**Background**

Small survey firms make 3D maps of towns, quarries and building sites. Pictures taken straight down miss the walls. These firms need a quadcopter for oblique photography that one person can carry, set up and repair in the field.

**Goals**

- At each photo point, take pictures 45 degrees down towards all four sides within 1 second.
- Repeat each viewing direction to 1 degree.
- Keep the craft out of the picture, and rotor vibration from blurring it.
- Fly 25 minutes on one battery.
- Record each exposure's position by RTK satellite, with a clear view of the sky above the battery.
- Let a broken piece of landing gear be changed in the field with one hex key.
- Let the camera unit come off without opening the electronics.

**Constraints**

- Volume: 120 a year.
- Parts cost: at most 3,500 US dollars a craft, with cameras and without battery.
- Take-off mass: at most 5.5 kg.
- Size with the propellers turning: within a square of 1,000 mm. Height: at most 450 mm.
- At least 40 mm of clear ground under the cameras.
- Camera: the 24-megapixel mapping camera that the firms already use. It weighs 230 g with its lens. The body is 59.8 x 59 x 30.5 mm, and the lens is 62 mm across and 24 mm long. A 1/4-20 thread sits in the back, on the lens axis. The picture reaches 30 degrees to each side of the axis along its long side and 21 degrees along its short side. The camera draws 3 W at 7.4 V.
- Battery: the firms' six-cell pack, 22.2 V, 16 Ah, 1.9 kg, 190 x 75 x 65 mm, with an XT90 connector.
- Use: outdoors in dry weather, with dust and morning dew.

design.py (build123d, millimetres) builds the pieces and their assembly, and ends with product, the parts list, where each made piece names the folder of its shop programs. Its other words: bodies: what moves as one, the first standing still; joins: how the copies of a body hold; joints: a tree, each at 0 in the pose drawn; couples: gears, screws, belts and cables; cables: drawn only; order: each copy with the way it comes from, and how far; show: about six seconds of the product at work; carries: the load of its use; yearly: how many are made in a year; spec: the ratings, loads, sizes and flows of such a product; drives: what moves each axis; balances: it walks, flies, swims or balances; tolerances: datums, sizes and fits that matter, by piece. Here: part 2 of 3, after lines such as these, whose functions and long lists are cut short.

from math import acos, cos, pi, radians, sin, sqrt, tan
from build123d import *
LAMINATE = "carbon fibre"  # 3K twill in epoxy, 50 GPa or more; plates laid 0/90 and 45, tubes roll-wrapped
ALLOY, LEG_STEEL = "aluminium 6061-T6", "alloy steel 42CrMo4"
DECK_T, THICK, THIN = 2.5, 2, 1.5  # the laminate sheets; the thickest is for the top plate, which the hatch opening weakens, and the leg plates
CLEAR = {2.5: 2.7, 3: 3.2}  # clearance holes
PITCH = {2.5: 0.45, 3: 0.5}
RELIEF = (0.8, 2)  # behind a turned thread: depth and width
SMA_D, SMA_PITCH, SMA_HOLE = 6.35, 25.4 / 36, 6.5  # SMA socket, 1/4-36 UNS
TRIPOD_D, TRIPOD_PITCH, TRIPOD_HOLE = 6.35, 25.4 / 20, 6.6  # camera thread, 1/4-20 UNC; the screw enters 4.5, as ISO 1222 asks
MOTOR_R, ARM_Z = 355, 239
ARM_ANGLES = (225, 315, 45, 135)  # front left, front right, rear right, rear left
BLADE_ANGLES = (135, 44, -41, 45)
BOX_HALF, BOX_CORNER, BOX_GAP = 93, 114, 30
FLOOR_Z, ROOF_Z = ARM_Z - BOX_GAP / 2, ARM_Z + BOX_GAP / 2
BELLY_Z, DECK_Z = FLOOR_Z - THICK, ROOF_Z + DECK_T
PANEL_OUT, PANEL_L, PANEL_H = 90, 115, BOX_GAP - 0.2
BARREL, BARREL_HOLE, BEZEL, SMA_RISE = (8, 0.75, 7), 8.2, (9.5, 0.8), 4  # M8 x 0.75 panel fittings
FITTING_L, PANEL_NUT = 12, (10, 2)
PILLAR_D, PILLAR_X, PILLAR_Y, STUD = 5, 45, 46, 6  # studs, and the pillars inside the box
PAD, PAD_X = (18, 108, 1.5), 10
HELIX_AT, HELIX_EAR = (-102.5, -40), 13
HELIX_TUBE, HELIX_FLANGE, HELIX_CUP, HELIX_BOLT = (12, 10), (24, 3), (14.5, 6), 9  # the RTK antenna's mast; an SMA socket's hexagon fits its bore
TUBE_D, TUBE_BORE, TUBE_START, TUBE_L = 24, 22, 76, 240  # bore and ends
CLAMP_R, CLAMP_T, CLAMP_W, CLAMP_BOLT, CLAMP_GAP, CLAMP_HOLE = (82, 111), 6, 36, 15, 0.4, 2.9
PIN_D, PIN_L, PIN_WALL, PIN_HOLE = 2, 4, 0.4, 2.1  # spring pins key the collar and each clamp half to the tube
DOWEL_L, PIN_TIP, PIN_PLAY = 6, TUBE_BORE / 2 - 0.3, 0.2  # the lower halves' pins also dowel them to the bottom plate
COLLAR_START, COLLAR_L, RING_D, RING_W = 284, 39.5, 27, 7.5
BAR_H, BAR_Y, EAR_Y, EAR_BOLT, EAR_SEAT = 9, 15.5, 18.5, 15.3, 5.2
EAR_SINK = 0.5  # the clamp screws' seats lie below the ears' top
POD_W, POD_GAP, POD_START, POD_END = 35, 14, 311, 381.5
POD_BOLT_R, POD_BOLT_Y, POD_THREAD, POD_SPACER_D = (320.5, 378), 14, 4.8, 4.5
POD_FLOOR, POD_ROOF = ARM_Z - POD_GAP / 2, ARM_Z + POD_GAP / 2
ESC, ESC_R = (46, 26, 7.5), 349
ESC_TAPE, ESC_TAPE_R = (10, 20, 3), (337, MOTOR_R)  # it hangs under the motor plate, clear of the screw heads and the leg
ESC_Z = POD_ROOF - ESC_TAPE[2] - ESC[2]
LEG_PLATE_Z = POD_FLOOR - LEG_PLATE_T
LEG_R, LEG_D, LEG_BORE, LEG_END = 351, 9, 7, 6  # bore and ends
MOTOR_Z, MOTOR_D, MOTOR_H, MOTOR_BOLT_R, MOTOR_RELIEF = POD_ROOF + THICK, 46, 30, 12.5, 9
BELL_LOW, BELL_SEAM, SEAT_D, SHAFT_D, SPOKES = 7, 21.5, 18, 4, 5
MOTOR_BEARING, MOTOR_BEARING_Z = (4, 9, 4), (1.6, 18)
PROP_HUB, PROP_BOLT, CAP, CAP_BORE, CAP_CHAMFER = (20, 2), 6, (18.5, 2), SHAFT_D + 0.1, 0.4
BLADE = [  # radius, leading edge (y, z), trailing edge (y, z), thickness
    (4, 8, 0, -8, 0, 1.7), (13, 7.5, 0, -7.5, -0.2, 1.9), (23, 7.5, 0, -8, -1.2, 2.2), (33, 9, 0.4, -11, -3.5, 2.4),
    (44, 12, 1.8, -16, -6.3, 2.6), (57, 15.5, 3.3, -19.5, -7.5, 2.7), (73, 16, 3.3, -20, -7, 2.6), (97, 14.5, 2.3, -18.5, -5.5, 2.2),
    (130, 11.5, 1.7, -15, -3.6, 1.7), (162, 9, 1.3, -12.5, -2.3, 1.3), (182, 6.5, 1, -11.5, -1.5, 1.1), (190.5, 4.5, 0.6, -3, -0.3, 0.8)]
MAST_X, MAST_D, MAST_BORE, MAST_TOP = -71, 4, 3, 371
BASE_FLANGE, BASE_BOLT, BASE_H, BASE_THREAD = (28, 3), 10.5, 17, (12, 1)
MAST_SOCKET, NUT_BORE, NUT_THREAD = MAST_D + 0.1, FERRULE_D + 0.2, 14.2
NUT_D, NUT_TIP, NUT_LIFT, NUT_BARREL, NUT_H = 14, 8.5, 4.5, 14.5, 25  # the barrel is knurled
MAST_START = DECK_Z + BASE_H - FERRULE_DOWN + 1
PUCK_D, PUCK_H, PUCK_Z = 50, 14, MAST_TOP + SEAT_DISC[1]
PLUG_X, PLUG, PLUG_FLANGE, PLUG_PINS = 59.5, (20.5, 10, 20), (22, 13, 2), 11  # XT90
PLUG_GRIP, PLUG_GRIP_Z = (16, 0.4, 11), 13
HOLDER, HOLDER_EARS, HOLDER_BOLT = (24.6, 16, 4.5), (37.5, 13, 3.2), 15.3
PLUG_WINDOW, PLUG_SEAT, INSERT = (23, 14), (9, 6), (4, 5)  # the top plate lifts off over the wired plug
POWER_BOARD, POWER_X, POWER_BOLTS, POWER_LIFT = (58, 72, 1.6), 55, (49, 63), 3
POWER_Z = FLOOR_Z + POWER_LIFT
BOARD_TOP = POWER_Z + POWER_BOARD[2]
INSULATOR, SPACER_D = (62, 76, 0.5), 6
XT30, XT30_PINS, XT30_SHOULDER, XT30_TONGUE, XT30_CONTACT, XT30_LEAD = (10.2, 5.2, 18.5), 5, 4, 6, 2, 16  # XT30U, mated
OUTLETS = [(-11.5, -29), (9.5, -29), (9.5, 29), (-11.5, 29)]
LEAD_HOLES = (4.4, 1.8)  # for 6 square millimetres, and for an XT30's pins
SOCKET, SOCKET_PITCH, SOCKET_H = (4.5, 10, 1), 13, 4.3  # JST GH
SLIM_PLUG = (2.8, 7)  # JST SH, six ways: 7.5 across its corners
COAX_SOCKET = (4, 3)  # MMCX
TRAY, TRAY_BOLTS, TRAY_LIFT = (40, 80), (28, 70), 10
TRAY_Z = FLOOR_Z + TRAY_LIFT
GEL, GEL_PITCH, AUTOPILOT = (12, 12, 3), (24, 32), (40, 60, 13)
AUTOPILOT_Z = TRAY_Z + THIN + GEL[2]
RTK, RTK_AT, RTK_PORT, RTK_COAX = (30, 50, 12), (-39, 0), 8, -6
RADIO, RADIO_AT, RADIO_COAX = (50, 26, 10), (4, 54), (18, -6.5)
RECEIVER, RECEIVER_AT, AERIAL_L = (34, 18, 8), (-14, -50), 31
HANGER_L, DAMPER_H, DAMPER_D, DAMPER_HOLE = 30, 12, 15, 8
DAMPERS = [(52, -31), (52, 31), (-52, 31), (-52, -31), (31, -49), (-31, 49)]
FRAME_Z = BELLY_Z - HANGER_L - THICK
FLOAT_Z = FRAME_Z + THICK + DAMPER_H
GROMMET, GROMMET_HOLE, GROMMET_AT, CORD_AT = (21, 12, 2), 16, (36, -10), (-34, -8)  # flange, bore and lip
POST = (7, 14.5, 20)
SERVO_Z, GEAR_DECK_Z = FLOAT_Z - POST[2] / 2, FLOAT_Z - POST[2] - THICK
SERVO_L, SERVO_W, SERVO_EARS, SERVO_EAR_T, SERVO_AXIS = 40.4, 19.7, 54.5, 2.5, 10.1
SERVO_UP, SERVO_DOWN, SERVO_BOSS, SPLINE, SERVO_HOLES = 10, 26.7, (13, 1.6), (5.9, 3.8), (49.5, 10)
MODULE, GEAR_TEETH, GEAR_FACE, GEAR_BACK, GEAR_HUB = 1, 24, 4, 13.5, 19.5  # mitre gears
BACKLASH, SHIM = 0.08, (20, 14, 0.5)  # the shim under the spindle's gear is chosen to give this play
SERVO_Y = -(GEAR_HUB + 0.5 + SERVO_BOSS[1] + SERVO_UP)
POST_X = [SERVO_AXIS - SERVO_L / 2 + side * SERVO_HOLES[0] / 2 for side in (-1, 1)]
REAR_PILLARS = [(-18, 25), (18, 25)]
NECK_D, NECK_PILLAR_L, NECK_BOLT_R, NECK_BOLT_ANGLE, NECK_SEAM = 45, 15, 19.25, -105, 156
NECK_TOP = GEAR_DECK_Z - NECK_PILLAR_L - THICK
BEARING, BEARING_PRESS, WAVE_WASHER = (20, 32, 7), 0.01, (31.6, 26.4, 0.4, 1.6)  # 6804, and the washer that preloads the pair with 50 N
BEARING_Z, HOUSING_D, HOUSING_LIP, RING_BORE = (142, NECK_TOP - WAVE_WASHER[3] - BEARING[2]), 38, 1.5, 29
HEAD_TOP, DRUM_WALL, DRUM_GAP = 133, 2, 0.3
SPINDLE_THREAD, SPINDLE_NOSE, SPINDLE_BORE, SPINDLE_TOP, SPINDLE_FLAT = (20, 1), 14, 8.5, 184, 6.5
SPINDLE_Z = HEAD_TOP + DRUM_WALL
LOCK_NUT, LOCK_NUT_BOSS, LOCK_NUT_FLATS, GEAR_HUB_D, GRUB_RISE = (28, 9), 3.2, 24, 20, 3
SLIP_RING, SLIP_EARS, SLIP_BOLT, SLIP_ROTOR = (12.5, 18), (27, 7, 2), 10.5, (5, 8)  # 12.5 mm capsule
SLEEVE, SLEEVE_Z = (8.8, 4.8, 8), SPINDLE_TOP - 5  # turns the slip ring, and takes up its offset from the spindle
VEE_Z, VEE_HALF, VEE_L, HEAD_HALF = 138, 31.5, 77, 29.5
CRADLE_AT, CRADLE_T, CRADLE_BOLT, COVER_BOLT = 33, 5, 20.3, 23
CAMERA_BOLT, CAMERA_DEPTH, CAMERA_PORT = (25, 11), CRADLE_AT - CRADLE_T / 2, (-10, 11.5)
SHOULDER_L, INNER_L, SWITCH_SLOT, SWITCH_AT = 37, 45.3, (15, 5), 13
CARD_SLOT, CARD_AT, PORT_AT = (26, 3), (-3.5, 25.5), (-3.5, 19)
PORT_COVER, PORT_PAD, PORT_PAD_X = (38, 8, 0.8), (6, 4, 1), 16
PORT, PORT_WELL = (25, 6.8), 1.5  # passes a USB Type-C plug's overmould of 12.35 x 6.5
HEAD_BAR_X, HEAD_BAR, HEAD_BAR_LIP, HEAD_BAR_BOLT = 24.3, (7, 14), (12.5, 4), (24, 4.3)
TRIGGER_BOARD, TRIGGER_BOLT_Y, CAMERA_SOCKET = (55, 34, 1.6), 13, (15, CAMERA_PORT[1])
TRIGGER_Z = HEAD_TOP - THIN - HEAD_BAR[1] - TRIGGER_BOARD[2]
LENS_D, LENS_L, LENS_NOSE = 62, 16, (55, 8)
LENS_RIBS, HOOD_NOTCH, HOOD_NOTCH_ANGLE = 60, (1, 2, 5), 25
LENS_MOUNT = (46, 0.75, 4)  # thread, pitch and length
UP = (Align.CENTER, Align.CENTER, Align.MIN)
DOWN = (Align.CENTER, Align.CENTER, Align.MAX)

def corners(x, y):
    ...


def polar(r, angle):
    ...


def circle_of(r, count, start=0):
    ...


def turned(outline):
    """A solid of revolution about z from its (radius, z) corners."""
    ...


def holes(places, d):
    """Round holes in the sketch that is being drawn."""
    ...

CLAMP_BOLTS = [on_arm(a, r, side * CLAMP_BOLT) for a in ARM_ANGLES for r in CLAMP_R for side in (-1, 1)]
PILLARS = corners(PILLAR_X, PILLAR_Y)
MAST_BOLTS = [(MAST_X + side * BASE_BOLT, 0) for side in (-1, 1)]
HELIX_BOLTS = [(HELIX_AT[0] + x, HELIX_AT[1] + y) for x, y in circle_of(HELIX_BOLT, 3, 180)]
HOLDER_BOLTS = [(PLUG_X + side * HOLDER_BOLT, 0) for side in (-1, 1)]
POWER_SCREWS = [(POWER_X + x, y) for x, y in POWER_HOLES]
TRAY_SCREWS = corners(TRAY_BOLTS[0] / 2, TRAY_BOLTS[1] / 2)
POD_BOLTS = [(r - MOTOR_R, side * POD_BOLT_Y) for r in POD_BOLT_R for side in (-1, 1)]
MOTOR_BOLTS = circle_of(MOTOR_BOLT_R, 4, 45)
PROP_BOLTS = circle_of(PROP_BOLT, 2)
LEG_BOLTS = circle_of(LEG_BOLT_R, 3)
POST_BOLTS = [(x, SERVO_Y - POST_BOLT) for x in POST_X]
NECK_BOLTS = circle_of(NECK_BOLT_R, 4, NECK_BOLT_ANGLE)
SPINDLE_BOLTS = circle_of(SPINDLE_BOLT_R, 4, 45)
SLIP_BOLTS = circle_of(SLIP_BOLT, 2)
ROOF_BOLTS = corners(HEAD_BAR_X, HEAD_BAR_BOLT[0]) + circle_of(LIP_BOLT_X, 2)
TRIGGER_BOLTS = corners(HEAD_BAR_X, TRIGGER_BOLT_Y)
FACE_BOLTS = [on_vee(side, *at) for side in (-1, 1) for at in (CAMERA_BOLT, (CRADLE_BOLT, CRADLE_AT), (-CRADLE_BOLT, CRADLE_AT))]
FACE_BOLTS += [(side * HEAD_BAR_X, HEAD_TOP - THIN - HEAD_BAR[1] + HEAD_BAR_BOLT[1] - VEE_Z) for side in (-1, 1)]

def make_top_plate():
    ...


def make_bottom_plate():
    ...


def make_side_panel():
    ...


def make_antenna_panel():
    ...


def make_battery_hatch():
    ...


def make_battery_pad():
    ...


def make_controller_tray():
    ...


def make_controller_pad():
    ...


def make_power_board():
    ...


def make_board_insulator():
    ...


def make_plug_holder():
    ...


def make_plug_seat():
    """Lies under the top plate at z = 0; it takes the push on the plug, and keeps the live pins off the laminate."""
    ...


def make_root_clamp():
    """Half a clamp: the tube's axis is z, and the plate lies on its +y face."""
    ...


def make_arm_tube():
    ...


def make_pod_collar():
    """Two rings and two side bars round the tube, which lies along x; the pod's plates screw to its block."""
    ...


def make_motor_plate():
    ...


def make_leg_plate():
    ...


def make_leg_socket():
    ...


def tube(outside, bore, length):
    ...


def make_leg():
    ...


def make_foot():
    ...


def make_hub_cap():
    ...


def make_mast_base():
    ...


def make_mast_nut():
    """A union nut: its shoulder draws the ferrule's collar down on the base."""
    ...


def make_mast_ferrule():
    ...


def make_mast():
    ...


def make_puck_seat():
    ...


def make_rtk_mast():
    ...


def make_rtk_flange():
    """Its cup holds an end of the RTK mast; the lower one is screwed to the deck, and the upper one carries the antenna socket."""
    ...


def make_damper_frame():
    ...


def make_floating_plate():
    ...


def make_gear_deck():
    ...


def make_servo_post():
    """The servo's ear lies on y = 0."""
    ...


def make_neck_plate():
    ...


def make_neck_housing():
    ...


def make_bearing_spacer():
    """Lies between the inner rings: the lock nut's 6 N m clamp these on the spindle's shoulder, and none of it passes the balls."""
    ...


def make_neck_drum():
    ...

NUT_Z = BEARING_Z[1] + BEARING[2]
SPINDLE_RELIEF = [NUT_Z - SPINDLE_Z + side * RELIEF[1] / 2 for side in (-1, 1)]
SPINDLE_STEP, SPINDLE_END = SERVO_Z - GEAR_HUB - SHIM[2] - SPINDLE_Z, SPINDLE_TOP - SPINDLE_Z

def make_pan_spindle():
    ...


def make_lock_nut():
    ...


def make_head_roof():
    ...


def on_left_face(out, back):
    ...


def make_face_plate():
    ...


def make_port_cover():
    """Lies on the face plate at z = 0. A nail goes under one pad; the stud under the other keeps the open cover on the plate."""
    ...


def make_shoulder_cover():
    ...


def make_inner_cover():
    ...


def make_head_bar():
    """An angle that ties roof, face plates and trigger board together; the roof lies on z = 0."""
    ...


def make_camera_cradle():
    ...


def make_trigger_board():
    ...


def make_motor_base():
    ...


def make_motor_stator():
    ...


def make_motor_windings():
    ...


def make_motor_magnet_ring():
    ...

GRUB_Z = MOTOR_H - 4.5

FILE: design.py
def make_motor_bell():
    r, seat, low = MOTOR_D / 2, SEAT_D / 2, MOTOR_BEARING_Z[1] + MOTOR_BEARING[2] + 0.15
    with BuildPart() as bell:
        add(turned([(SHAFT_D / 2, low), (2.7, low), (2.7, low + 1.4), (seat - 0.5, low + 1.4), (seat - 0.5, MOTOR_H - 2.3), (r - 1.6, BELL_SEAM + 0.4),
                    (r - 1.6, BELL_SEAM), (r, BELL_SEAM), (r, BELL_SEAM + 1.3), (seat, MOTOR_H - 0.4), (seat, MOTOR_H), (SHAFT_D / 2, MOTOR_H)]))
        with BuildSketch(Plane.XY.offset(BELL_SEAM)) as windows:
            Circle(r - 1.2)
            Circle(seat + 2, mode=Mode.SUBTRACT)
            with PolarLocations(r / 2, SPOKES):
                Rectangle(r, 5, mode=Mode.SUBTRACT)
            fillet(windows.vertices(), 2)
        extrude(amount=MOTOR_H, mode=Mode.SUBTRACT)
        with Locations(*[(x, y, MOTOR_H) for x, y in PROP_BOLTS]):
            Cylinder(3 / 2, 8, align=DOWN, mode=Mode.SUBTRACT)
        with Locations(Pos(0, 0, GRUB_Z) * Rot(-90, 0, 0)):
            Cylinder(3 / 2, seat, align=UP, mode=Mode.SUBTRACT)
    return bell.part


def make_motor_shaft():
    r, clip, top = SHAFT_D / 2, MOTOR_BEARING_Z[0], MOTOR_H + PROP_HUB[1] + CAP[1] - 0.3
    with BuildPart() as shaft:
        add(turned([(0, 0.3), (r, 0.3), (r, clip - 0.6), (1.6, clip - 0.6), (1.6, clip), (r, clip), (r, top - 0.4), (r - 0.4, top), (0, top)]))
    return shaft.part


def make_motor_circlip():
    with BuildPart() as clip:
        with BuildSketch(Plane.XY.offset(MOTOR_BEARING_Z[0] - 0.6)):
            Circle(3.4)
            Circle(1.6, mode=Mode.SUBTRACT)
            Rectangle(2.7, 4, align=(Align.CENTER, Align.MIN), mode=Mode.SUBTRACT)
        extrude(amount=0.6)
    return clip.part


def blade_section(hand, r, lead_y, lead_z, trail_y, trail_z, thick):
    lead, trail = Vector(r, hand * lead_y, lead_z + PROP_HUB[1] / 2), Vector(r, hand * trail_y, trail_z + PROP_HUB[1] / 2)
    camber = 0.4 * min(1, max(0, (r - 12) / 30))
    skins = [[lead + (trail - lead) * along + Vector(0, 0, thick * full * (camber + side / 2)) for along, full in ((0.08, 0.65), (0.35, 1), (0.7, 0.7))] for side in (1, -1)]
    return Face(Wire([Edge.make_spline([lead, *skin, trail], parameters=[0, 0.12, 0.38, 0.7, 1]) for skin in skins]))


def propeller(hand):
    with BuildPart() as prop:
        blade = loft([blade_section(hand, *row) for row in BLADE])
        add(blade.rotate(Axis.Z, 180))
        Cylinder(PROP_HUB[0] / 2, PROP_HUB[1], align=UP)
        Hole(SHAFT_D / 2 + 0.02)
        with Locations(*PROP_BOLTS):
            Hole(CLEAR[3] / 2)
    return prop.part


def make_propeller_ccw():
    return propeller(1)


def make_propeller_cw():
    return propeller(-1)


# Bought: pan drive and cameras


def make_servo_case():
    """The ears' underside is z = 0, and the output's axis is z."""
    middle = SERVO_AXIS - SERVO_L / 2
    with BuildPart() as case:
        with Locations((middle, 0, -SERVO_DOWN)):
            Box(SERVO_L, SERVO_W, SERVO_UP + SERVO_DOWN, align=UP)
        fillet(case.edges().filter_by(Axis.Z), 1)
        with BuildSketch():
            with Locations((middle, 0)):
                RectangleRounded(SERVO_EARS, SERVO_W - 1, 1.5)
                holes(corners(SERVO_HOLES[0] / 2, SERVO_HOLES[1] / 2), 3.4)
        extrude(amount=SERVO_EAR_T)
        with Locations((0, 0, SERVO_UP)):
            Cylinder(SERVO_BOSS[0] / 2, SERVO_BOSS[1], align=UP)
        with Locations((0, 0, SERVO_UP + SERVO_BOSS[1])):
            Cylinder(SPLINE[0] / 2 + 0.05, 8, align=DOWN, mode=Mode.SUBTRACT)
        with Locations(*[(middle + x, y, -SERVO_DOWN) for x, y in corners(SERVO_L / 2 - 3, SERVO_W / 2 - 3)]):
            Cylinder(2, 2, align=UP, mode=Mode.SUBTRACT)
            Cylinder(1.6, 2, align=UP)
    return case.part


SPLINE_TOP = SERVO_UP + SERVO_BOSS[1] + SPLINE[1]


def make_servo_output():
    with BuildPart() as output:
        with Locations((0, 0, SPLINE_TOP)):
            Cylinder(SPLINE[0] / 2, SPLINE[1] + 7.9, align=DOWN)
            Cylinder(3 / 2, 6, align=DOWN, mode=Mode.SUBTRACT)
    return output.part


def tooth_gap(size):
    """The gap between two teeth, on the back cone at +x; size scales it towards the cones' apex."""
    pitch = MODULE * GEAR_TEETH / 2
    virtual, pressure = pitch * sqrt(2), radians(20)
    base = virtual * cos(pressure)

    def flank(r, side):
        roll = acos(min(1, base / r))
        turn = side * ((pi * MODULE + BACKLASH) / 4 / virtual - tan(pressure) + pressure + tan(roll) - roll)
        out = (r * cos(turn) - virtual) / sqrt(2)
        return Vector(pitch + out, r * sin(turn), out - pitch) * size

    left, right = ([flank(virtual + k * MODULE, side) for k in (-1.25, 0, 1.3)] for side in (1, -1))
    return Face(Wire([Edge.make_three_point_arc(*left), Edge.make_line(left[2], right[2]), Edge.make_three_point_arc(*right), Edge.make_line(right[0], left[0])]))


def mitre_gear(hub):
    """The cones' apex is the origin, and the hub points to -z."""
    pitch, tip = MODULE * GEAR_TEETH / 2, MODULE / sqrt(2)
    toe = 1 - GEAR_FACE / (pitch * sqrt(2))
    face = -(pitch + 2 * tip) * toe
    with BuildPart(mode=Mode.PRIVATE) as gear:
        add(turned([(0, -GEAR_HUB), (hub / 2, -GEAR_HUB), (hub / 2, -GEAR_BACK), (2 * pitch - GEAR_BACK, -GEAR_BACK), (pitch + tip, tip - pitch),
                    ((pitch + tip) * toe, (tip - pitch) * toe), ((pitch - 2 * tip) * toe, face), (0, face)]))
        gap = loft([tooth_gap(1.05), tooth_gap(toe - 0.05)], mode=Mode.PRIVATE)
        with PolarLocations(0, GEAR_TEETH):
            add(gap, mode=Mode.SUBTRACT)
    return gear.part


def make_spindle_gear():
    with BuildPart() as gear:
        add(mitre_gear(GEAR_HUB_D))
        Cylinder(SPINDLE_NOSE / 2, GEAR_HUB, align=DOWN, mode=Mode.SUBTRACT)
        with Locations(Plane.YZ * Pos(0, GRUB_RISE - GEAR_HUB)):
            Cylinder(3 / 2, GEAR_HUB_D / 2, align=UP, mode=Mode.SUBTRACT)
    return gear.part


GEAR_SCREW_SEAT = SERVO_Y + SPLINE_TOP + 3.5


def make_servo_gear():
    with BuildPart() as gear:
        add(mitre_gear(12))
        with Locations((0, 0, SERVO_Y + SPLINE_TOP)):
            Cylinder(SPLINE[0] / 2, SPLINE[1], align=DOWN, mode=Mode.SUBTRACT)  # 25-tooth servo spline
        with Locations((0, 0, GEAR_SCREW_SEAT)):
            Cylinder(3.2, 5, align=UP, mode=Mode.SUBTRACT)
        Cylinder(CLEAR[3] / 2, GEAR_HUB, align=DOWN, mode=Mode.SUBTRACT)
    return gear.part


def make_damper():
    """Stands on the frame at z = 0."""
    neck, mid = DAMPER_HOLE / 2, DAMPER_H / 2
    with BuildPart() as damper:
        with BuildSketch(Plane.XZ.shift_origin((0, 0, mid))):
            with BuildLine():
                Polyline((2.5, mid - 1.5), (2.5, mid + THICK + 1.5), (5.7, mid + THICK + 1.5), (6.2, mid + THICK), (neck, mid + THICK), (neck, mid), (6, mid))
                mirror(about=Plane.XZ)
                ThreePointArc((6, mid), (DAMPER_D / 2, 0), (6, -mid))
                ThreePointArc((2.5, mid - 1.5), (DAMPER_D / 2 - 2, 0), (2.5, 1.5 - mid))
            make_face()
        revolve(axis=Axis.Z)
    return damper.part


def make_camera_body():
    """The lens mount is z = 0, and the lens looks along +z."""
    out = VEE_HALF - THIN - 0.1
    with BuildPart() as body:
        Box(2 * out, 2 * HEAD_HALF, CAMERA_DEPTH, align=DOWN)
        Cylinder(LENS_MOUNT[0] / 2, 16, align=DOWN, mode=Mode.SUBTRACT)  # the lens mount, with the sensor behind it
        with Locations((0, 0, -CAMERA_DEPTH)):
            Cylinder(TRIPOD_D / 2, 6.5, align=UP, mode=Mode.SUBTRACT)
        for side in (-1, 1):
            with BuildSketch(Plane.XZ.offset(side * HEAD_HALF)):
                with Locations((CAMERA_BOLT[0], -CAMERA_BOLT[1])):
                    Circle(2.5 / 2)
            extrude(amount=-side * 6, mode=Mode.SUBTRACT)
        with Locations((CARD_AT[0], -HEAD_HALF, -CARD_AT[1])):
            Box(CARD_SLOT[0] - 1, 16, CARD_SLOT[1] - 0.6, mode=Mode.SUBTRACT)
        with Locations((PORT_AT[0], -HEAD_HALF, -PORT_AT[1])):  # the well of the USB socket
            Box(PORT_COVER[0], 2 * PORT_WELL, PORT_COVER[1], mode=Mode.SUBTRACT)
            Box(8.4, 16, 2.6, mode=Mode.SUBTRACT)
        with Locations((out, 0, -SWITCH_AT)):
            Box(2, SWITCH_SLOT[1] - 1, SWITCH_SLOT[0] - 5, mode=Mode.SUBTRACT)
    return body.part


def make_camera_lens():
    r, nose, end, mount, deep = LENS_D / 2, LENS_NOSE[0] / 2, LENS_L + LENS_NOSE[1], LENS_MOUNT[0] / 2, LENS_MOUNT[2]
    with BuildPart() as lens:
        add(turned([(0, -deep), (mount, -deep), (mount, 0), (r - 1.5, 0), (r - 1, 0.5), (r - 1, 8), (r - 1.5, 8), (r - 1.5, 8.6), (r, 9), (r, LENS_L - 1), (r - 1, LENS_L),
                    (nose - 1, LENS_L), (nose - 1, LENS_L + 1), (nose, LENS_L + 1), (nose, end - 0.6), (nose - 0.6, end), (nose - 2, end),
                    (nose - 2, end - 3), (14, end - 5), (14, end - 7), (0, end - 7)]))
        with Locations((0, 0, LENS_L - 4)):  # the ribs of the focus ring
            with PolarLocations(r, LENS_RIBS):
                Box(0.6, 1.2, 5, mode=Mode.SUBTRACT)
        with Locations(*[Rot(0, 0, side + way * HOOD_NOTCH_ANGLE) * Pos(nose, 0, end) for side in (-90, 90) for way in (-1, 1)]):  # the gaps of the hood's bayonet
            Box(2 * HOOD_NOTCH[0], *HOOD_NOTCH[1:], align=DOWN, mode=Mode.SUBTRACT)
    return lens.part


def make_lens_glass():
    z = LENS_L + LENS_NOSE[1] - 7
    with BuildPart() as glass:
        with BuildSketch(Plane.XZ):
            with BuildLine():
                Polyline((0, z + 4), (0, z), (14, z), (14, z + 1.5))
                TangentArc((0, z + 4), (14, z + 1.5), tangent=(1, 0))
            make_face()
        revolve(axis=Axis.Z)
    return glass.part


# Bought: electrics


def case(size, corner=2):
    with BuildPart() as box:
        with BuildSketch():
            RectangleRounded(*size[:2], corner)
        extrude(amount=size[2])
        chamfer(box.edges().group_by(Axis.Z)[-1], 0.8)
    return box.part


def make_speed_controller():
    with BuildPart() as unit:
        Box(*ESC, align=UP)
        fillet(unit.edges().filter_by(Axis.X), 3)
        fillet(unit.faces().filter_by(Axis.X).edges(), 1)
    return unit.part


def make_mounting_tape():
    with BuildPart() as tape:
        Box(*ESC_TAPE, align=DOWN)
    return tape.part


def make_rtk_receiver():
    with BuildPart() as unit:
        add(case(RTK))
        with Locations((RTK_PORT, SOCKET_PITCH, RTK[2])):
            Box(*SOCKET, align=DOWN, mode=Mode.SUBTRACT)
        with Locations(Plane((RTK_COAX, -RTK[1] / 2, RTK[2] / 2), z_dir=(0, -1, 0))):
            Cylinder(COAX_SOCKET[0] / 2, COAX_SOCKET[1], align=UP)
    return unit.part


def make_telemetry_radio():
    with BuildPart() as unit:
        add(case(RADIO))
        with Locations((0, 0, RADIO[2])):
            Box(*SOCKET, rotation=(0, 0, 90), align=DOWN, mode=Mode.SUBTRACT)
        with Locations((*RADIO_COAX, RADIO[2])):
            Cylinder(COAX_SOCKET[0] / 2, COAX_SOCKET[1], align=UP)
    return unit.part


def make_control_receiver():
    with BuildPart() as unit:
        add(case(RECEIVER))
        with Locations(Plane.YZ.offset(-RECEIVER[0] / 2) * Pos(0, RECEIVER[2] / 2)):
            Box(*SOCKET, rotation=(0, 0, 90), align=UP, mode=Mode.SUBTRACT)
    return unit.part


def make_flight_controller():
    with BuildPart() as unit:
        add(case(AUTOPILOT, 3))
        with Locations((0, 0, AUTOPILOT[2] / 2)):  # keyed sockets on all four sides
            with GridLocations(AUTOPILOT[0], 2 * SOCKET_PITCH, 2, 2):
                Box(2 * SOCKET[2], SOCKET[1], SOCKET[0], mode=Mode.SUBTRACT)
            with Locations((-AUTOPILOT[0] / 2, 0)):  # for the puck's lead
                Box(2 * SOCKET[2], SLIM_PLUG[1], SLIM_PLUG[0], mode=Mode.SUBTRACT)
            with GridLocations(0, AUTOPILOT[1], 1, 2):
                Box(3 * SOCKET[1], 2 * SOCKET[2], SOCKET[0], mode=Mode.SUBTRACT)
    return unit.part


def make_gnss_puck():
    r = PUCK_D / 2
    with BuildPart() as puck:
        with BuildSketch(Plane.XZ):
            with BuildLine():
                Polyline((0, PUCK_H), (0, 0), (r - 4, 0), (r - 0.5, 1.5), (r, 2.5), (r, 9.5), (r - 1.5, 10.8))
                TangentArc((0, PUCK_H), (r - 1.5, 10.8), tangent=(1, 0))
            make_face()
        revolve(axis=Axis.Z)
    return puck.part


def make_battery_plug():
    with BuildPart() as plug:
        with BuildSketch() as key:
            Rectangle(*PLUG[:2])
            chamfer(key.vertices().group_by(Axis.X)[0], 1.5)
        extrude(amount=PLUG[2])
        Box(*PLUG_FLANGE, align=UP)
        with BuildSketch(Plane.XY.offset(PLUG[2])):
            RectangleRounded(PLUG[0] - 2, PLUG[1] - 2, 2)
            holes(circle_of(PLUG_PINS / 2, 2), 4.5)
        extrude(amount=-11, mode=Mode.SUBTRACT)
        with Locations(*[(0, side * PLUG[1] / 2, PLUG_GRIP_Z) for side in (-1, 1)]):
            Box(PLUG_GRIP[0], 2 * PLUG_GRIP[1], PLUG_GRIP[2], mode=Mode.SUBTRACT)
        with Locations(*circle_of(PLUG_PINS / 2, 2)):
            Cylinder(3, 6, align=DOWN)
    return plug.part


def xt30_outline(inset):
    """The cut corners at the minus pin key the plug."""
    with BuildSketch(mode=Mode.PRIVATE) as key:
        Rectangle(XT30[0] - 2 * inset, XT30[1] - 2 * inset)
        chamfer(key.vertices().group_by(Axis.X)[0], 1.2 - inset / 2)
        fillet(key.vertices().group_by(Axis.X)[-1], 0.5)
    return key.sketch


def make_arm_socket():
    """Stands on the board at z = 0."""
    with BuildPart() as socket:
        extrude(xt30_outline(0), XT30_SHOULDER)
        extrude(xt30_outline(0.7), XT30_SHOULDER + XT30_TONGUE)
        with Locations(*circle_of(XT30_PINS / 2, 2)):
            Cylinder(LEAD_HOLES[1] / 2 - 0.1, 3, align=DOWN)
            with Locations((0, 0, XT30_SHOULDER)):
                Cylinder(XT30_CONTACT / 2, XT30_TONGUE, align=UP, mode=Mode.SUBTRACT)
    return socket.part


def make_arm_plug():
    """With the cap over its solder cups; the leads leave it at the side."""
    with BuildPart() as plug:
        extrude(xt30_outline(0), XT30[2] - XT30_SHOULDER)
        extrude(xt30_outline(0.65), XT30_TONGUE + 0.1, mode=Mode.SUBTRACT)
        with Locations(*[(x, y, 0.5) for x, y in circle_of(XT30_PINS / 2, 2)]):  # the split pins spring in their sockets
            Cylinder(XT30_CONTACT / 2 + 0.02, XT30_TONGUE, align=UP)
    return plug.part


def make_slip_ring_stator():
    """Its ears lie on z = 0."""
    with BuildPart() as stator:
        with BuildSketch():
            Circle(SLIP_RING[0] / 2 + 0.75)
            SlotOverall(*SLIP_EARS[:2])
            holes(SLIP_BOLTS, CLEAR[2.5])
        extrude(amount=SLIP_EARS[2])
        Cylinder(SLIP_RING[0] / 2, SLIP_RING[1], align=DOWN)
        with Locations((0, 0, -SLIP_RING[1])):
            Cylinder(SLIP_ROTOR[0] / 2 + 0.05, SLIP_ROTOR[1] + 0.1, align=UP, mode=Mode.SUBTRACT)
    return stator.part


def make_slip_ring_rotor():
    with BuildPart() as rotor:
        with Locations((0, 0, -SLIP_RING[1])):
            Cylinder(SLIP_ROTOR[0] / 2, 2 * SLIP_ROTOR[1])
    return rotor.part


SMA_THREAD, SMA_TAIL, SMA_NUT = 14, 4, 2


def make_sma_socket():
    """Its shoulder is z = 0."""
    with BuildPart() as socket:
        with BuildSketch():
            RegularPolygon(4, 6, major_radius=False)
        extrude(amount=-2)
        Cylinder(SMA_D / 2, SMA_THREAD, align=UP)
        Cylinder(2, SMA_TAIL, align=DOWN)
    return socket.part


def thin_nut(d, flats, high):
    with BuildPart() as nut:
        with BuildSketch():
            RegularPolygon(flats / 2, 6, major_radius=False)
            Circle(d / 2, mode=Mode.SUBTRACT)
        extrude(amount=high)
    return nut.part


HELIX, HELIX_LIFT = (24, 52), HELIX_FLANGE[1] + SMA_NUT + 0.5
HELIX_Z = PUCK_Z + PUCK_H + 0.5 - HELIX_LIFT  # puts the antenna's foot just above the puck
WHIP_LIFT, WHIP_KNUCKLE, WHIP_LEAN = 9, 23.5, 4


def make_helical_antenna():
    r, deep = HELIX[0] / 2, SMA_THREAD - HELIX_LIFT
    with BuildPart() as antenna:
        add(turned([(SMA_D / 2, 0), (r, 0), (r + 0.7, 0.7), (r + 0.7, 14), (r, 14.5), (r, HELIX[1] - 0.8), (r - 0.8, HELIX[1]), (0, HELIX[1]), (0, deep), (SMA_D / 2, deep)]))
    return antenna.part


def make_whip_antenna():
    """Screws on along z; beyond its knuckle it runs along +x."""
    deep = SMA_THREAD - WHIP_LIFT
    with BuildPart() as antenna:
        add(turned([(SMA_D / 2, 0), (4.5, 0), (5, 0.5), (5, 15), (4, 16.5), (2.8, 16.5), (2.8, WHIP_KNUCKLE), (0, WHIP_KNUCKLE), (0, deep), (SMA_D / 2, deep)]))
        with Locations(Pos(0, 0, WHIP_KNUCKLE) * Rot(0, 90 + WHIP_LEAN, 0)):
            add(turned([(0, -4.5), (4.5, -4.5), (5.2, -3.8), (5.2, 80), (4.7, 100), (2.8, 124), (2.3, 142), (2.2, 172), (1.4, 173.5), (0, 173.5)]))
    return antenna.part


def panel_fitting(front):
    """Its bezel lies on the panel at z = 0; front: the (radius, z) corners inside the bezel."""
    r, (bezel, high) = BARREL[0] / 2, BEZEL
    with BuildPart() as fitting:
        add(turned([(0, -FITTING_L), (r - 0.8, -FITTING_L), (r - 0.8, -BARREL[2]), (r, -BARREL[2]), (r, 0), (bezel / 2, 0), (bezel / 2 - 0.3, high), *front]))
    return fitting.part


def make_arming_button():
    return panel_fitting([(3.2, BEZEL[1]), (3, BEZEL[1] + 0.7), (0, BEZEL[1] + 0.7)])


def make_data_socket():
    return panel_fitting([(3, BEZEL[1]), (3, -4), (2, -4), (2, 0), (0, 0)])


def make_grommet():
    outside, bore, lip = GROMMET
    with BuildPart() as ring:
        with Locations((0, 0, -lip / 2), (0, 0, THICK + lip / 2)):
            Cylinder(outside / 2, lip)
        fillet(ring.edges().filter_by(GeomType.CIRCLE), 0.4 * lip)
        Cylinder(GROMMET_HOLE / 2, THICK, align=UP)
        Hole(bore / 2)
    return ring.part


# Bought: fasteners and bearings


def screw(d, length, head, key):
    """head: the (radius, z) corners above the bearing face; key: the socket's size and depth."""
    with BuildPart() as piece:
        add(turned([(0, -length), (0.38 * d, -length), (d / 2, 0.12 * d - length), (d / 2, 0), *head, (0, head[-1][1])]))
        with BuildSketch(Plane.XY.offset(head[-1][1])):
            RegularPolygon(key[0] / 2, 6, major_radius=False)
        extrude(amount=-key[1], mode=Mode.SUBTRACT)
    return piece.part


def cap_screw(d, length):
    r = {2.5: 2.25, 3: 2.75}[d]
    return screw(d, length, [(r, 0), (r, 0.9 * d), (r - 0.08 * d, d)], (d - 0.5, 0.55 * d))


def button_screw(d, length):
    r, high, key = {2.5: (2.35, 1.4, 1.5), 3: (2.85, 1.65, 2), TRIPOD_D: (5.5, 3.4, 4)}[d]
    return screw(d, length, [(r, 0), (r, 0.15 * high), (0.9 * r, 0.45 * high), (0.7 * r, 0.8 * high), (0.45 * r, high)], (key, 0.6 * high))


def set_screw(length):
    with BuildPart() as piece:
        add(turned([(0, -length), (1.15, -length), (1.5, 0.35 - length), (1.5, 0), (0, 0)]))
        with BuildSketch():
            RegularPolygon(0.75, 6, major_radius=False)
        extrude(amount=-1.5, mode=Mode.SUBTRACT)
    return piece.part


def nylon_nut(d):
    flats, metal, high = {2.5: (5, 2, 2.75), 3: (5.5, 2.4, 4)}[d]
    with BuildPart() as nut:
        with BuildSketch():
            RegularPolygon(flats / 2, 6, major_radius=False)
        extrude(amount=metal)
        with Locations((0, 0, metal)):
            Cone(0.47 * flats, 0.4 * flats, high - metal, align=UP)
        Hole(d / 2)
    return nut.part


def spring_pin(length):
    """As fitted; free, it is 2.4 across. Its slot lies in the line of the load."""
    r, bore = PIN_D / 2, PIN_D / 2 - PIN_WALL
    with BuildPart() as pin:
        add(turned([(bore, 0), (r - 0.2, 0), (r, 0.45), (r, length - 0.45), (r - 0.2, length), (bore, length)]))
        Box(0.24, PIN_D, length, align=(Align.CENTER, Align.MAX, Align.MIN), mode=Mode.SUBTRACT)
    return pin.part


def make_seat_insert():
    with BuildPart() as insert:
        Cylinder(INSERT[0] / 2, INSERT[1], align=DOWN)
        Hole(3 / 2)
    return insert.part


def stud_pillar(length):
    """Tapped at z = 0, with its stud beyond z = length."""
    with BuildPart() as pillar:
        Cylinder(PILLAR_D / 2, length, align=UP)
        Cylinder(3 / 2, length + STUD, align=UP)
        Cylinder(3 / 2, 8, align=UP, mode=Mode.SUBTRACT)
    return pillar.part


def make_wave_washer():
    """As fitted; free, it is 3 high."""
    outside, bore, sheet, high = WAVE_WASHER
    wave = (high - sheet) / 2
    rims = [Edge.make_spline([(*polar(d / 2, a), wave + wave * cos(radians(3 * a))) for a in range(0, 360, 10)], periodic=True) for d in (bore, outside)]
    with BuildPart() as washer:
        extrude(Face.make_surface_from_curves(*rims), amount=sheet, dir=(0, 0, 1))
    return washer.part


def bearing_ring(size, inner):
    bore, outside, wide = size
    split = bore + 0.32 * (outside - bore)
    return tube(split, bore, wide) if inner else tube(outside, split + 0.1, wide)


def at(places, z):
    """Screws that go in from above."""
    return [Pos(x, y, z) for x, y in places]


def under(places, z):
    """Screws and nuts that go on from below."""
    return [Pos(x, y, z) * Rot(180, 0, 0) for x, y in places]


if __name__ == "__main__":
    arms = [Rot(0, 0, angle) * Pos(0, 0, ARM_Z) for angle in ARM_ANGLES]
    pods = [Rot(0, 0, angle) * Pos(MOTOR_R, 0) for angle in ARM_ANGLES]
    legs = [Rot(0, 0, angle) * Pos(LEG_R, 0) for angle in ARM_ANGLES]
    motors = [pod * Pos(0, 0, MOTOR_Z) for pod in pods]
    rotors = [Pos(*polar(MOTOR_R, arm), MOTOR_Z) * Rot(0, 0, blade) for arm, blade in zip(ARM_ANGLES, BLADE_ANGLES)]
    hubs = [rotor * Pos(0, 0, MOTOR_H) for rotor in rotors]
    clamps = [arm * Rot(flip, 0, 0) * Pos(r, 0) * Plane.YZ.location for flip in (180, 0) for arm in arms for r in CLAMP_R]
    panels = [Rot(0, 0, angle) * Pos(0, THIN - PANEL_OUT, FLOOR_Z + PANEL_H / 2) * Rot(90, 0, 0) for angle in (0, 180, 90, 270)]
    outlets = [Pos(POWER_X + x, y, BOARD_TOP) for x, y in OUTLETS]
    helix_socket = Pos(*HELIX_AT, HELIX_Z)
    whip_socket = Pos(PANEL_OUT - THIN, 0, FLOOR_Z + PANEL_H / 2 + SMA_RISE) * Rot(0, 90, 0)
    drive = Pos(0, 0, SERVO_Z) * Rot(-90, 0, 0)
    servo = drive * Pos(0, 0, SERVO_Y)
    sides = [Rot(0, 0, angle) for angle in (0, 180)]
    cameras = [side * Pos(0, 0, VEE_Z) * Plane((0, 0, 0), (1, 0, 1), (1, 0, -1)).location * Pos(0, 0, VEE_L) for side in sides]
    faces = [side * Pos(0, -HEAD_HALF, VEE_Z) * Rot(90, 0, 0) for side in sides]
    covers = [camera * Rot(0, 0, turn) * Pos(VEE_HALF - THIN, 0) * Rot(0, 90, 0) for turn in (0, 180) for camera in cameras]

    root_clamp, arm_tube, pod_collar, tube_pin = make_root_clamp(), make_arm_tube(), make_pod_collar(), spring_pin(PIN_L)
    motor_plate, leg_plate, leg_socket, leg, foot = make_motor_plate(), make_leg_plate(), make_leg_socket(), make_leg(), make_foot()
    motor_base, stator, windings, magnet_ring = make_motor_base(), make_motor_stator(), make_motor_windings(), make_motor_magnet_ring()
    bell, shaft, circlip, hub_cap = make_motor_bell(), make_motor_shaft(), make_motor_circlip(), make_hub_cap()
    motor_outer, motor_inner = bearing_ring(MOTOR_BEARING, False), bearing_ring(MOTOR_BEARING, True)
    pan_outer, pan_inner = bearing_ring(BEARING, False), bearing_ring(BEARING, True)
    prop_ccw, prop_cw, esc = make_propeller_ccw(), make_propeller_cw(), make_speed_controller()
    side_panel, antenna_panel, battery_pad, controller_pad = make_side_panel(), make_antenna_panel(), make_battery_pad(), make_controller_pad()
    damper, servo_post, head_bar, cradle = make_damper(), make_servo_post(), make_head_bar(), make_camera_cradle()
    face_plate, shoulder_cover, inner_cover, port_cover = make_face_plate(), make_shoulder_cover(), make_inner_cover(), make_port_cover()
    camera_body, camera_lens, lens_glass = make_camera_body(), make_camera_lens(), make_lens_glass()
    sma_socket, sma_nut, grub, insert = make_sma_socket(), thin_nut(SMA_D, 8, SMA_NUT), set_screw(4), make_seat_insert()
    arm_socket, arm_plug, mounting_tape = make_arm_socket(), make_arm_plug(), make_mounting_tape()
    rtk_flange = make_rtk_flange()
    dowel_pin, panel_nut, socket_screw = spring_pin(DOWEL_L), thin_nut(BARREL[0], *PANEL_NUT), button_screw(2.5, 5)

    box_pillar, tray_pillar, deck_pillar = tube(PILLAR_D, 3, BOX_GAP), tube(PILLAR_D, 3, TRAY_LIFT), tube(PILLAR_D, 3, POST[2])
    hanger_pillar, neck_pillar = stud_pillar(HANGER_L), stud_pillar(NECK_PILLAR_L)
    pod_spacer, board_spacer = tube(POD_SPACER_D, 2.5, POD_GAP), tube(SPACER_D, CLEAR[3], POWER_LIFT)
    small_screw, medium_screw, long_screw = button_screw(2.5, 6), button_screw(2.5, 8), cap_screw(2.5, 40)
    m3x6, m3x8, m3x12, cap_m3x10 = button_screw(3, 6), button_screw(3, 8), button_screw(3, 12), cap_screw(3, 10)
    small_nut, large_nut, tripod_screw = nylon_nut(2.5), nylon_nut(3), button_screw(TRIPOD_D, 9.5)

    assembly = Compound(children=[
        Pos(0, 0, BELLY_Z) * make_bottom_plate(),  # Bottom plate-1
        Pos(0, 0, ROOF_Z) * make_top_plate(),  # Top plate-1
        *[place * side_panel for place in panels[:2]],  # Side panel
        *[place * antenna_panel for place in panels[2:]],  # Antenna panel
        *[place * root_clamp for place in clamps],  # Root clamp
        *[place * long_screw for place in at(CLAMP_BOLTS, DECK_Z)],  # Clamp screw
        *[place * small_nut for place in under(CLAMP_BOLTS, BELLY_Z)],  # Clamp nut
        *[place * box_pillar for place in at(PILLARS, FLOOR_Z)],  # Box pillar
        Pos(0, 0, DECK_Z) * make_battery_hatch(),  # Battery hatch-1
        *[place * m3x12 for place in at(PILLARS, DECK_Z + THICK)],  # Hatch screw, thread lock
        *[place * battery_pad for place in at(circle_of(PAD_X, 2), DECK_Z + THICK)],  # Battery pad

        Pos(POWER_X, 0, POWER_Z) * make_power_board(),  # Power board-1
        Pos(POWER_X, 0, FLOOR_Z) * make_board_insulator(),  # Board insulator-1
        *[place * arm_socket for place in outlets],  # Arm socket
        *[place * Pos(0, 0, XT30_SHOULDER) * arm_plug for place in outlets],  # Arm plug
        *[place * board_spacer for place in at(POWER_SCREWS, FLOOR_Z)],  # Board spacer
        *[place * m3x12 for place in at(POWER_SCREWS, BOARD_TOP)],  # Board screw
        *[place * large_nut for place in under(POWER_SCREWS, BELLY_Z)],  # Board nut
        *[place * tray_pillar for place in at(TRAY_SCREWS, FLOOR_Z)],  # Tray pillar
        Pos(0, 0, TRAY_Z) * make_controller_tray(),  # Controller tray-1
        *[place * m3x6 for place in under(TRAY_SCREWS, BELLY_Z) + at(TRAY_SCREWS, TRAY_Z + THIN)],  # Tray screw, thread lock
        *[place * controller_pad for place in at(corners(GEL_PITCH[0] / 2, GEL_PITCH[1] / 2), TRAY_Z + THIN)],  # Controller pad
        Pos(0, 0, AUTOPILOT_Z) * make_flight_controller(),  # Flight controller-1
        Pos(*RTK_AT, FLOOR_Z) * make_rtk_receiver(),  # RTK receiver-1
        Pos(*RADIO_AT, FLOOR_Z) * make_telemetry_radio(),  # Telemetry radio-1
        Pos(*RECEIVER_AT, FLOOR_Z) * make_control_receiver(),  # Control receiver-1
        panels[0] * Pos(0, 0, THIN) * make_arming_button(),  # Arming button-1
        panels[1] * Pos(0, 0, THIN) * make_data_socket(),  # Data socket-1
        *[place * Rot(180, 0, 0) * panel_nut for place in panels[:2]],  # Panel nut

        Pos(PLUG_X, 0, DECK_Z) * make_battery_plug(),  # Battery plug-1
        Pos(PLUG_X, 0, DECK_Z) * make_plug_holder(),  # Plug holder-1
        Pos(PLUG_X, 0, ROOF_Z) * make_plug_seat(),  # Plug seat-1
        *[place * insert for place in at(HOLDER_BOLTS, ROOF_Z)],  # Seat insert
        *[place * cap_m3x10 for place in at(HOLDER_BOLTS, DECK_Z + HOLDER_EARS[2])],  # Holder screw, thread lock
        Pos(MAST_X, 0, DECK_Z) * make_mast_base(),  # Mast base-1
        *[place * medium_screw for place in under(MAST_BOLTS, ROOF_Z)],  # Mast screw, thread lock
        Pos(MAST_X, 0, DECK_Z + NUT_LIFT) * make_mast_nut(),  # Mast nut-1
        Pos(MAST_X, 0, DECK_Z + BASE_H) * make_mast_ferrule(),  # Mast ferrule-1
        Pos(MAST_X, 0, MAST_START) * make_mast(),  # Mast-1
        Pos(MAST_X, 0, MAST_TOP) * make_puck_seat(),  # Puck seat-1
        Pos(MAST_X, 0, PUCK_Z) * make_gnss_puck(),  # GNSS puck-1
        Pos(*HELIX_AT, DECK_Z + HELIX_FLANGE[1]) * make_rtk_mast(),  # RTK mast-1
        *[place * rtk_flange for place in (Pos(*HELIX_AT, DECK_Z), helix_socket * Pos(0, 0, HELIX_FLANGE[1]) * Rot(180, 0, 0))],  # RTK flange
        *[place * small_screw for place in under(HELIX_BOLTS, ROOF_Z)],  # Flange screw, thread lock
        *[place * sma_socket for place in (helix_socket, whip_socket)],  # Antenna socket
        *[place * sma_nut for place in (helix_socket * Pos(0, 0, HELIX_FLANGE[1]), whip_socket * Pos(0, 0, THIN))],  # Antenna nut
        helix_socket * Pos(0, 0, HELIX_LIFT) * make_helical_antenna(),  # Helical antenna-1
        whip_socket * Pos(0, 0, WHIP_LIFT) * Rot(0, 0, 180) * make_whip_antenna(),  # Whip antenna-1

        *[arm * Pos(TUBE_START, 0) * arm_tube for arm in arms],  # Arm tube
        *[arm * Pos(r, 0, -PIN_TIP - DOWEL_L) * dowel_pin for arm in arms for r in CLAMP_R],  # Root pin
        *[arm * Pos(r, 0, PIN_TIP) * tube_pin for arm in arms for r in CLAMP_R],  # Upper pin
        *[arm * Pos(COLLAR_START, 0) * pod_collar for arm in arms[:2]],  # Front collar
        *[arm * Pos(COLLAR_START, 0) * pod_collar for arm in arms[2:]],  # Rear collar
        *[arm * Pos(COLLAR_START + RING_W / 2, 0, -RING_D / 2) * tube_pin for arm in arms],  # Collar pin
        *[arm * Pos(COLLAR_START + RING_W / 2, side * EAR_BOLT, BAR_H / 2 - EAR_SINK) * medium_screw for arm in arms for side in (-1, 1)],  # Collar screw, thread lock
        *[pod * Pos(0, 0, POD_ROOF) * motor_plate for pod in pods],  # Motor plate
        *[pod * Pos(0, 0, LEG_PLATE_Z) * leg_plate for pod in pods],  # Leg plate
        *[pod * place * pod_spacer for pod in pods for place in at(POD_BOLTS[2:], POD_FLOOR)],  # Pod spacer
        *[pod * place * small_screw for pod in pods for place in under(POD_BOLTS, LEG_PLATE_Z) + at(POD_BOLTS, MOTOR_Z)],  # Pod screw, thread lock
        *[place * Pos(0, 0, LEG_PLATE_Z) * leg_socket for place in legs],  # Leg socket
        *[place * bolt * socket_screw for place in legs for bolt in at(LEG_BOLTS, POD_FLOOR)],  # Socket screw, thread lock
        *[place * Pos(0, 0, LEG_END) * leg for place in legs],  # Leg
        *[place * foot for place in legs],  # Foot
        *[arm * Pos(ESC_R, 0, ESC_Z - ARM_Z) * esc for arm in arms],  # Speed controller
        *[arm * Pos(r, 0, POD_GAP / 2) * mounting_tape for arm in arms for r in ESC_TAPE_R],  # Mounting tape

        *[place * motor_base for place in motors],  # Motor base
        *[place * stator for place in motors],  # Motor stator
        *[place * windings for place in motors],  # Motor windings
        *[place * Pos(0, 0, z) * motor_outer for place in motors for z in MOTOR_BEARING_Z],  # Motor bearing outer ring
        *[place * Pos(0, 0, z) * motor_inner for place in rotors for z in MOTOR_BEARING_Z],  # Motor bearing inner ring
        *[place * bell for place in rotors],  # Motor bell
        *[place * magnet_ring for place in rotors],  # Motor magnet ring
        *[place * shaft for place in rotors],  # Motor shaft
        *[place * circlip for place in rotors],  # Motor circlip
        *[place * Pos(0, SHAFT_D / 2 + 4, GRUB_Z) * Rot(-90, 0, 0) * grub for place in rotors],  # Motor grub screw
        *[pod * place * m3x6 for pod in pods for place in under(MOTOR_BOLTS, POD_ROOF)],  # Motor screw, thread lock
        *[place * prop_ccw for place in hubs[::2]],  # Propeller CCW
        *[place * prop_cw for place in hubs[1::2]],  # Propeller CW
        *[place * Pos(0, 0, PROP_HUB[1]) * hub_cap for place in hubs],  # Hub cap
        *[hub * place * cap_m3x10 for hub in hubs for place in at(PROP_BOLTS, PROP_HUB[1] + CAP[1])],  # Hub screw, thread lock

        *[place * hanger_pillar for place in at(PILLARS, BELLY_Z - HANGER_L)],  # Hanger pillar
        Pos(0, 0, FRAME_Z) * make_damper_frame(),  # Damper frame-1
        *[place * m3x8 for place in under(PILLARS, FRAME_Z)],  # Hanger screw, thread lock
        *[place * damper for place in at(DAMPERS, FRAME_Z + THICK)],  # Damper
        Pos(0, 0, FLOAT_Z) * make_floating_plate(),  # Floating plate-1
        Pos(*GROMMET_AT, FLOAT_Z) * make_grommet(),  # Grommet-1
        Pos(0, 0, FLOAT_Z + THICK) * make_slip_ring_stator(),  # Slip ring stator-1
        Pos(0, 0, FLOAT_Z + THICK) * make_slip_ring_rotor(),  # Slip ring rotor-1
        Pos(0, 0, SLEEVE_Z) * tube(*SLEEVE),  # Drive sleeve-1
        *[place * medium_screw for place in at(SLIP_BOLTS, FLOAT_Z + THICK + SLIP_EARS[2])],  # Slip ring screw
        *[place * small_nut for place in under(SLIP_BOLTS, FLOAT_Z)],  # Slip ring nut
        Pos(0, 0, GEAR_DECK_Z) * make_gear_deck(),  # Gear deck-1
        *[place * deck_pillar for place in at(REAR_PILLARS, GEAR_DECK_Z + THICK)],  # Deck pillar
        *[place * m3x8 for place in at(NECK_BOLTS, GEAR_DECK_Z + THICK) + under(REAR_PILLARS, GEAR_DECK_Z) + at(REAR_PILLARS, FLOAT_Z + THICK)],  # Deck screw, thread lock
        *[Pos(x, SERVO_Y, SERVO_Z) * servo_post for x in POST_X],  # Servo post
        *[place * medium_screw for place in under(POST_BOLTS, GEAR_DECK_Z) + at(POST_BOLTS, FLOAT_Z + THICK)],  # Post screw, thread lock
        servo * make_servo_case(),  # Servo case-1
        servo * make_servo_output(),  # Servo output-1
        *[servo * Pos(x, side * SERVO_HOLES[1] / 2, SERVO_EAR_T) * m3x8 for x in POST_X for side in (-1, 1)],  # Servo screw, thread lock
        drive * Rot(0, 0, 180 / GEAR_TEETH) * make_servo_gear(),  # Servo gear-1
        drive * Pos(0, 0, GEAR_SCREW_SEAT) * m3x8,  # Gear screw, thread lock-1
        Pos(0, 0, SERVO_Z) * make_spindle_gear(),  # Spindle gear-1
        Pos(0, 0, SPINDLE_Z + SPINDLE_STEP) * tube(*SHIM),  # Gear shim-1
        Pos(SPINDLE_FLAT + 4, 0, SERVO_Z - GEAR_HUB + GRUB_RISE) * Rot(0, 90, 0) * grub,  # Gear set screw, thread lock-1
        *[place * neck_pillar for place in under(NECK_BOLTS, GEAR_DECK_Z)],  # Neck pillar
        Pos(0, 0, NECK_TOP) * make_neck_plate(),  # Neck plate-1
        Pos(0, 0, NECK_TOP) * make_neck_housing(),  # Neck housing-1
        *[Pos(0, 0, z) * pan_outer for z in BEARING_Z],  # Pan bearing outer ring
        *[Pos(0, 0, z) * pan_inner for z in BEARING_Z],  # Pan bearing inner ring
        Pos(0, 0, BEARING_Z[0] + BEARING[2]) * make_bearing_spacer(),  # Bearing spacer-1
        Pos(0, 0, NUT_Z) * make_wave_washer(),  # Wave washer-1
        Pos(0, 0, SPINDLE_Z) * make_pan_spindle(),  # Pan spindle-1
        Pos(0, 0, NUT_Z) * make_lock_nut(),  # Lock nut, thread lock-1
        Pos(0, 0, HEAD_TOP) * make_neck_drum(),  # Neck drum-1

        Pos(0, 0, HEAD_TOP - THIN) * make_head_roof(),  # Head roof-1
        *[place * medium_screw for place in under(SPINDLE_BOLTS, HEAD_TOP - THIN)],  # Spindle screw, thread lock
        *[side * Pos(HEAD_BAR_X, 0, HEAD_TOP - THIN) * head_bar for side in sides],  # Head bar
        *[place * small_screw for place in at(ROOF_BOLTS, HEAD_TOP)],  # Roof screw, thread lock
        Pos(0, 0, TRIGGER_Z + TRIGGER_BOARD[2]) * Rot(180, 0, 0) * make_trigger_board(),  # Trigger board-1
        *[place * small_screw for place in under(TRIGGER_BOLTS, TRIGGER_Z)],  # Trigger board screw, thread lock
        *[place * Pos(0, 0, -CRADLE_AT) * cradle for place in cameras],  # Camera cradle
        *[place * camera_body for place in cameras],  # Camera body
        *[place * camera_lens for place in cameras],  # Camera lens
        *[place * lens_glass for place in cameras],  # Lens glass
        *[place * Pos(0, 0, -CAMERA_DEPTH - CRADLE_T) * Rot(180, 0, 0) * tripod_screw for place in cameras],  # Camera screw, thread lock
        *[place * face_plate for place in faces],  # Face plate
        *[face * place * small_screw for face in faces for place in at(FACE_BOLTS, THIN)],  # Face screw, thread lock
        *[face * on_left_face(*PORT_AT) * Pos(0, 0, THIN) * port_cover for face in faces],  # Port cover
        *[place * shoulder_cover for place in covers[:2]],  # Shoulder cover
        *[place * inner_cover for place in covers[2:]],  # Inner cover
        *[place * Pos(CRADLE_AT, side * COVER_BOLT, THIN) * small_screw for place in covers for side in (-1, 1)],  # Cover screw, thread lock
    ])


CARBON, BLACK, RED, CASE = "#26282b plastic", "#141518 anodised aluminium", "#d81e28 anodised aluminium", "#1c1e21 plastic"
MOTOR = "brushless outrunner motor 4112, 400 KV, 24 A, 25 N thrust, shaft 4, 18 slots, 24 poles, magnets N42SH, laminations 0.2"
SERVO = "servo standard size, metal gears 300:1, magnetic absolute encoder, 360 deg, 7.4 V, 1.9 N m"
SLIP = "capsule slip ring 12.5 mm with flange, 6 circuits of 2 A, with leads"
CAMERA = "mapping camera 24 MP APS-C with 20 mm lens and memory card, 7.4 V 3 W"


def made(folder, finish=CARBON, material=LAMINATE, **more):
    return {"folder": folder, "material": material, "finish": finish, **more}


def bought(name, material, finish, grams, **more):
    return {"bought": name, "material": material, "finish": finish, "grams": grams, **more}


def standard(name, finish="stainless steel"):
    return {"bought": name, "finish": finish}


def thread(d, start, end, male=False, pitch=None):
    return {"male": male, "d": d, "pitch": pitch or PITCH[d], "from": list(start), "to": list(end)}


def pillar(length, finish, stud=False, d=3, outside=PILLAR_D):
    threads = [thread(d, (0, 0, 0), (0, 0, 8 if stud else length))] + [thread(d, (0, 0, length), (0, 0, length + STUD), True)] * stud
    kind = f"M{d} x {length} + {STUD}, male-female" if stud else f"M{d} x {length}, threaded"
    return bought(f"aluminium round standoff {kind}, outside {outside}", "aluminium", finish, round(0.04 * length, 1), threads=threads)


def copies(piece, *numbers):
    return [f"{piece}-{n}" for n in numbers]


def share(piece, k, each=1):
    """The copies that belong to the k-th arm, rotor or camera."""
    return copies(piece, *range(k * each + 1, (k + 1) * each + 1))


def first(piece, count):
    return share(piece, 0, count)


def locked(piece):
    return f"{piece}, thread lock"


BARREL_THREAD = thread(BARREL[0], (0, 0, 0), (0, 0, -BARREL[2]), True, BARREL[1])

PIECES = {
    "Bottom plate": made("bottom_plate"),
    "Top plate": made("top_plate"),
    "Side panel": made("side_panel"),
    "Antenna panel": made("antenna_panel"),
    "Battery hatch": made("battery_hatch"),
    "Controller tray": made("controller_tray"),
    "Controller pad": made("controller_pad", "grey foam", "foam"),
    "Power board": made("power_board", "green", "FR4"),
    "Board insulator": made("board_insulator", "black plastic", "PET"),
    "Plug holder": made("plug_holder", "#34383a plastic", "PA12"),
    "Plug seat": made("plug_seat", "#34383a plastic", "PA12"),
    "Root clamp": made("root_clamp", RED, ALLOY),
    "Arm tube": made("arm_tube", "#3a3b3d plastic"),
    "Front collar": made("pod_collar", RED, ALLOY),
    "Rear collar": made("pod_collar", BLACK, ALLOY),
    "Motor plate": made("motor_plate"),
    "Leg plate": made("leg_plate"),
    "Leg socket": made("leg_socket", "#141518 zinc steel", LEG_STEEL),
    "Leg": made("leg"),
    "Foot": made("foot", "black rubber", "rubber EPDM"),
    "Hub cap": made("hub_cap", BLACK, ALLOY),
    "Mast base": made("mast_base", BLACK, ALLOY, threads=[thread(BASE_THREAD[0], (0, 0, BASE_FLANGE[1] + RELIEF[1]), (0, 0, BASE_H), True, BASE_THREAD[1])]),
    "Mast nut": made("mast_nut", BLACK, ALLOY, threads=[thread(BASE_THREAD[0], (0, 0, 0), (0, 0, NUT_THREAD), False, BASE_THREAD[1])]),
    "Mast ferrule": made("mast_ferrule", BLACK, ALLOY),
    "Mast": made("mast"),
    "Puck seat": made("puck_seat", BLACK, ALLOY),
    "RTK mast": made("rtk_mast"),
    "RTK flange": made("rtk_flange", BLACK, ALLOY),
    "Damper frame": made("damper_frame"),
    "Floating plate": made("floating_plate"),
    "Gear deck": made("gear_deck"),
    "Servo post": made("servo_post", BLACK, ALLOY),
    "Neck plate": made("neck_plate"),
    "Neck housing": made("neck_housing", BLACK, ALLOY),
    "Bearing spacer": made("bearing_spacer", "aluminium", ALLOY),
    "Pan spindle": made("pan_spindle", "aluminium", ALLOY, threads=[thread(SPINDLE_THREAD[0], (0, 0, SPINDLE_RELIEF[1]), (0, 0, SPINDLE_STEP), True, SPINDLE_THREAD[1])]),
    locked("Lock nut"): made("lock_nut", "#d0106e anodised aluminium", ALLOY, threads=[thread(SPINDLE_THREAD[0], (0, 0, 0), (0, 0, LOCK_NUT[1]), False, SPINDLE_THREAD[1])]),
    "Neck drum": made("neck_drum", BLACK, ALLOY),
    "Head roof": made("head_roof"),
    "Head bar": made("head_bar", BLACK, ALLOY),
    "Trigger board": made("trigger_board", "green", "FR4"),
    "Camera cradle": made("camera_cradle", BLACK, ALLOY),
    "Face plate": made("face_plate"),
    "Port cover": made("port_cover", "black rubber", "rubber EPDM"),
    "Shoulder cover": made("shoulder_cover"),
    "Inner cover": made("inner_cover"),

    "Motor base": bought(MOTOR, "aluminium", BLACK, 18, threads=[thread(3, (x, y, 0), (x, y, 4.8)) for x, y in MOTOR_BOLTS]),
    "Motor stator": bought(MOTOR, "electrical steel", "dark green paint", 50),
    "Motor windings": bought(MOTOR, "copper", "copper", 34),
    "Motor bearing outer ring": bought(MOTOR, "steel", "steel", 0.7),
    "Motor bearing inner ring": bought(MOTOR, "steel", "steel", 0.3),
    "Motor bell": bought(MOTOR, "aluminium", BLACK, 9, threads=[thread(3, (x, y, MOTOR_H), (x, y, MOTOR_H - 6.5)) for x, y in PROP_BOLTS]),
    "Motor magnet ring": bought(MOTOR, "steel", "#141518 paint", 29),
    "Motor shaft": bought(MOTOR, "stainless steel", "steel", 3.3),
    "Motor circlip": bought(MOTOR, "spring steel", "blackened steel", 0.1),
    "Motor grub screw": bought(MOTOR, "steel", "blackened steel", 0.2),
    "Propeller CCW": bought("carbon fibre propeller 15 x 5.5 inch, CCW", "carbon fibre", "#55565a paint", 24),
    "Propeller CW": bought("carbon fibre propeller 15 x 5.5 inch, CW", "carbon fibre", "#55565a paint", 24),
    "Speed controller": bought("brushless speed controller 40 A, 6S 25.2 V, sensorless, with heat spreader", "aluminium", CASE, 26),
    "Flight controller": bought("flight controller with IMU and barometer, 5 V 2.5 W", "ABS", CASE, 50),
    "RTK receiver": bought("RTK GNSS receiver with event logger, 5 V 1 W", "aluminium", BLACK, 35),
    "Telemetry radio": bought("telemetry radio 915 MHz, 5 V 2 W", "aluminium", BLACK, 25),
    "Control receiver": bought("radio control receiver 2.4 GHz with wire aerial, S.BUS, 5 V 0.3 W", "ABS", CASE, 10),
    "Arming button": bought("sealed arming push button with LED, M8 x 0.75 barrel, 5 V", "aluminium", BLACK, 2, threads=[BARREL_THREAD]),
    "Data socket": bought("sealed miniature circular socket, 4 pins, M8 x 0.75 barrel, with USB lead", "aluminium", BLACK, 2, threads=[BARREL_THREAD]),
    "Panel nut": bought("thin panel nut M8x0.75, hexagon 10, 2 thick, brass", "brass", "nickel", 0.69,
                        threads=[thread(BARREL[0], (0, 0, 0), (0, 0, PANEL_NUT[1]), False, BARREL[1])]),
    "Arm socket": bought("XT30UPB-F board connector, 15 A, 30 A peak", "PA6", "#fcc62e plastic", 1),
    "Arm plug": bought("XT30U-M cable connector with cap, 15 A, 30 A peak", "PA6", "#fcc62e plastic", 1.2),
    "Slip ring stator": bought(SLIP, "ABS", "black plastic", 6),
    "Slip ring rotor": bought(SLIP, "ABS", "black plastic", 1),
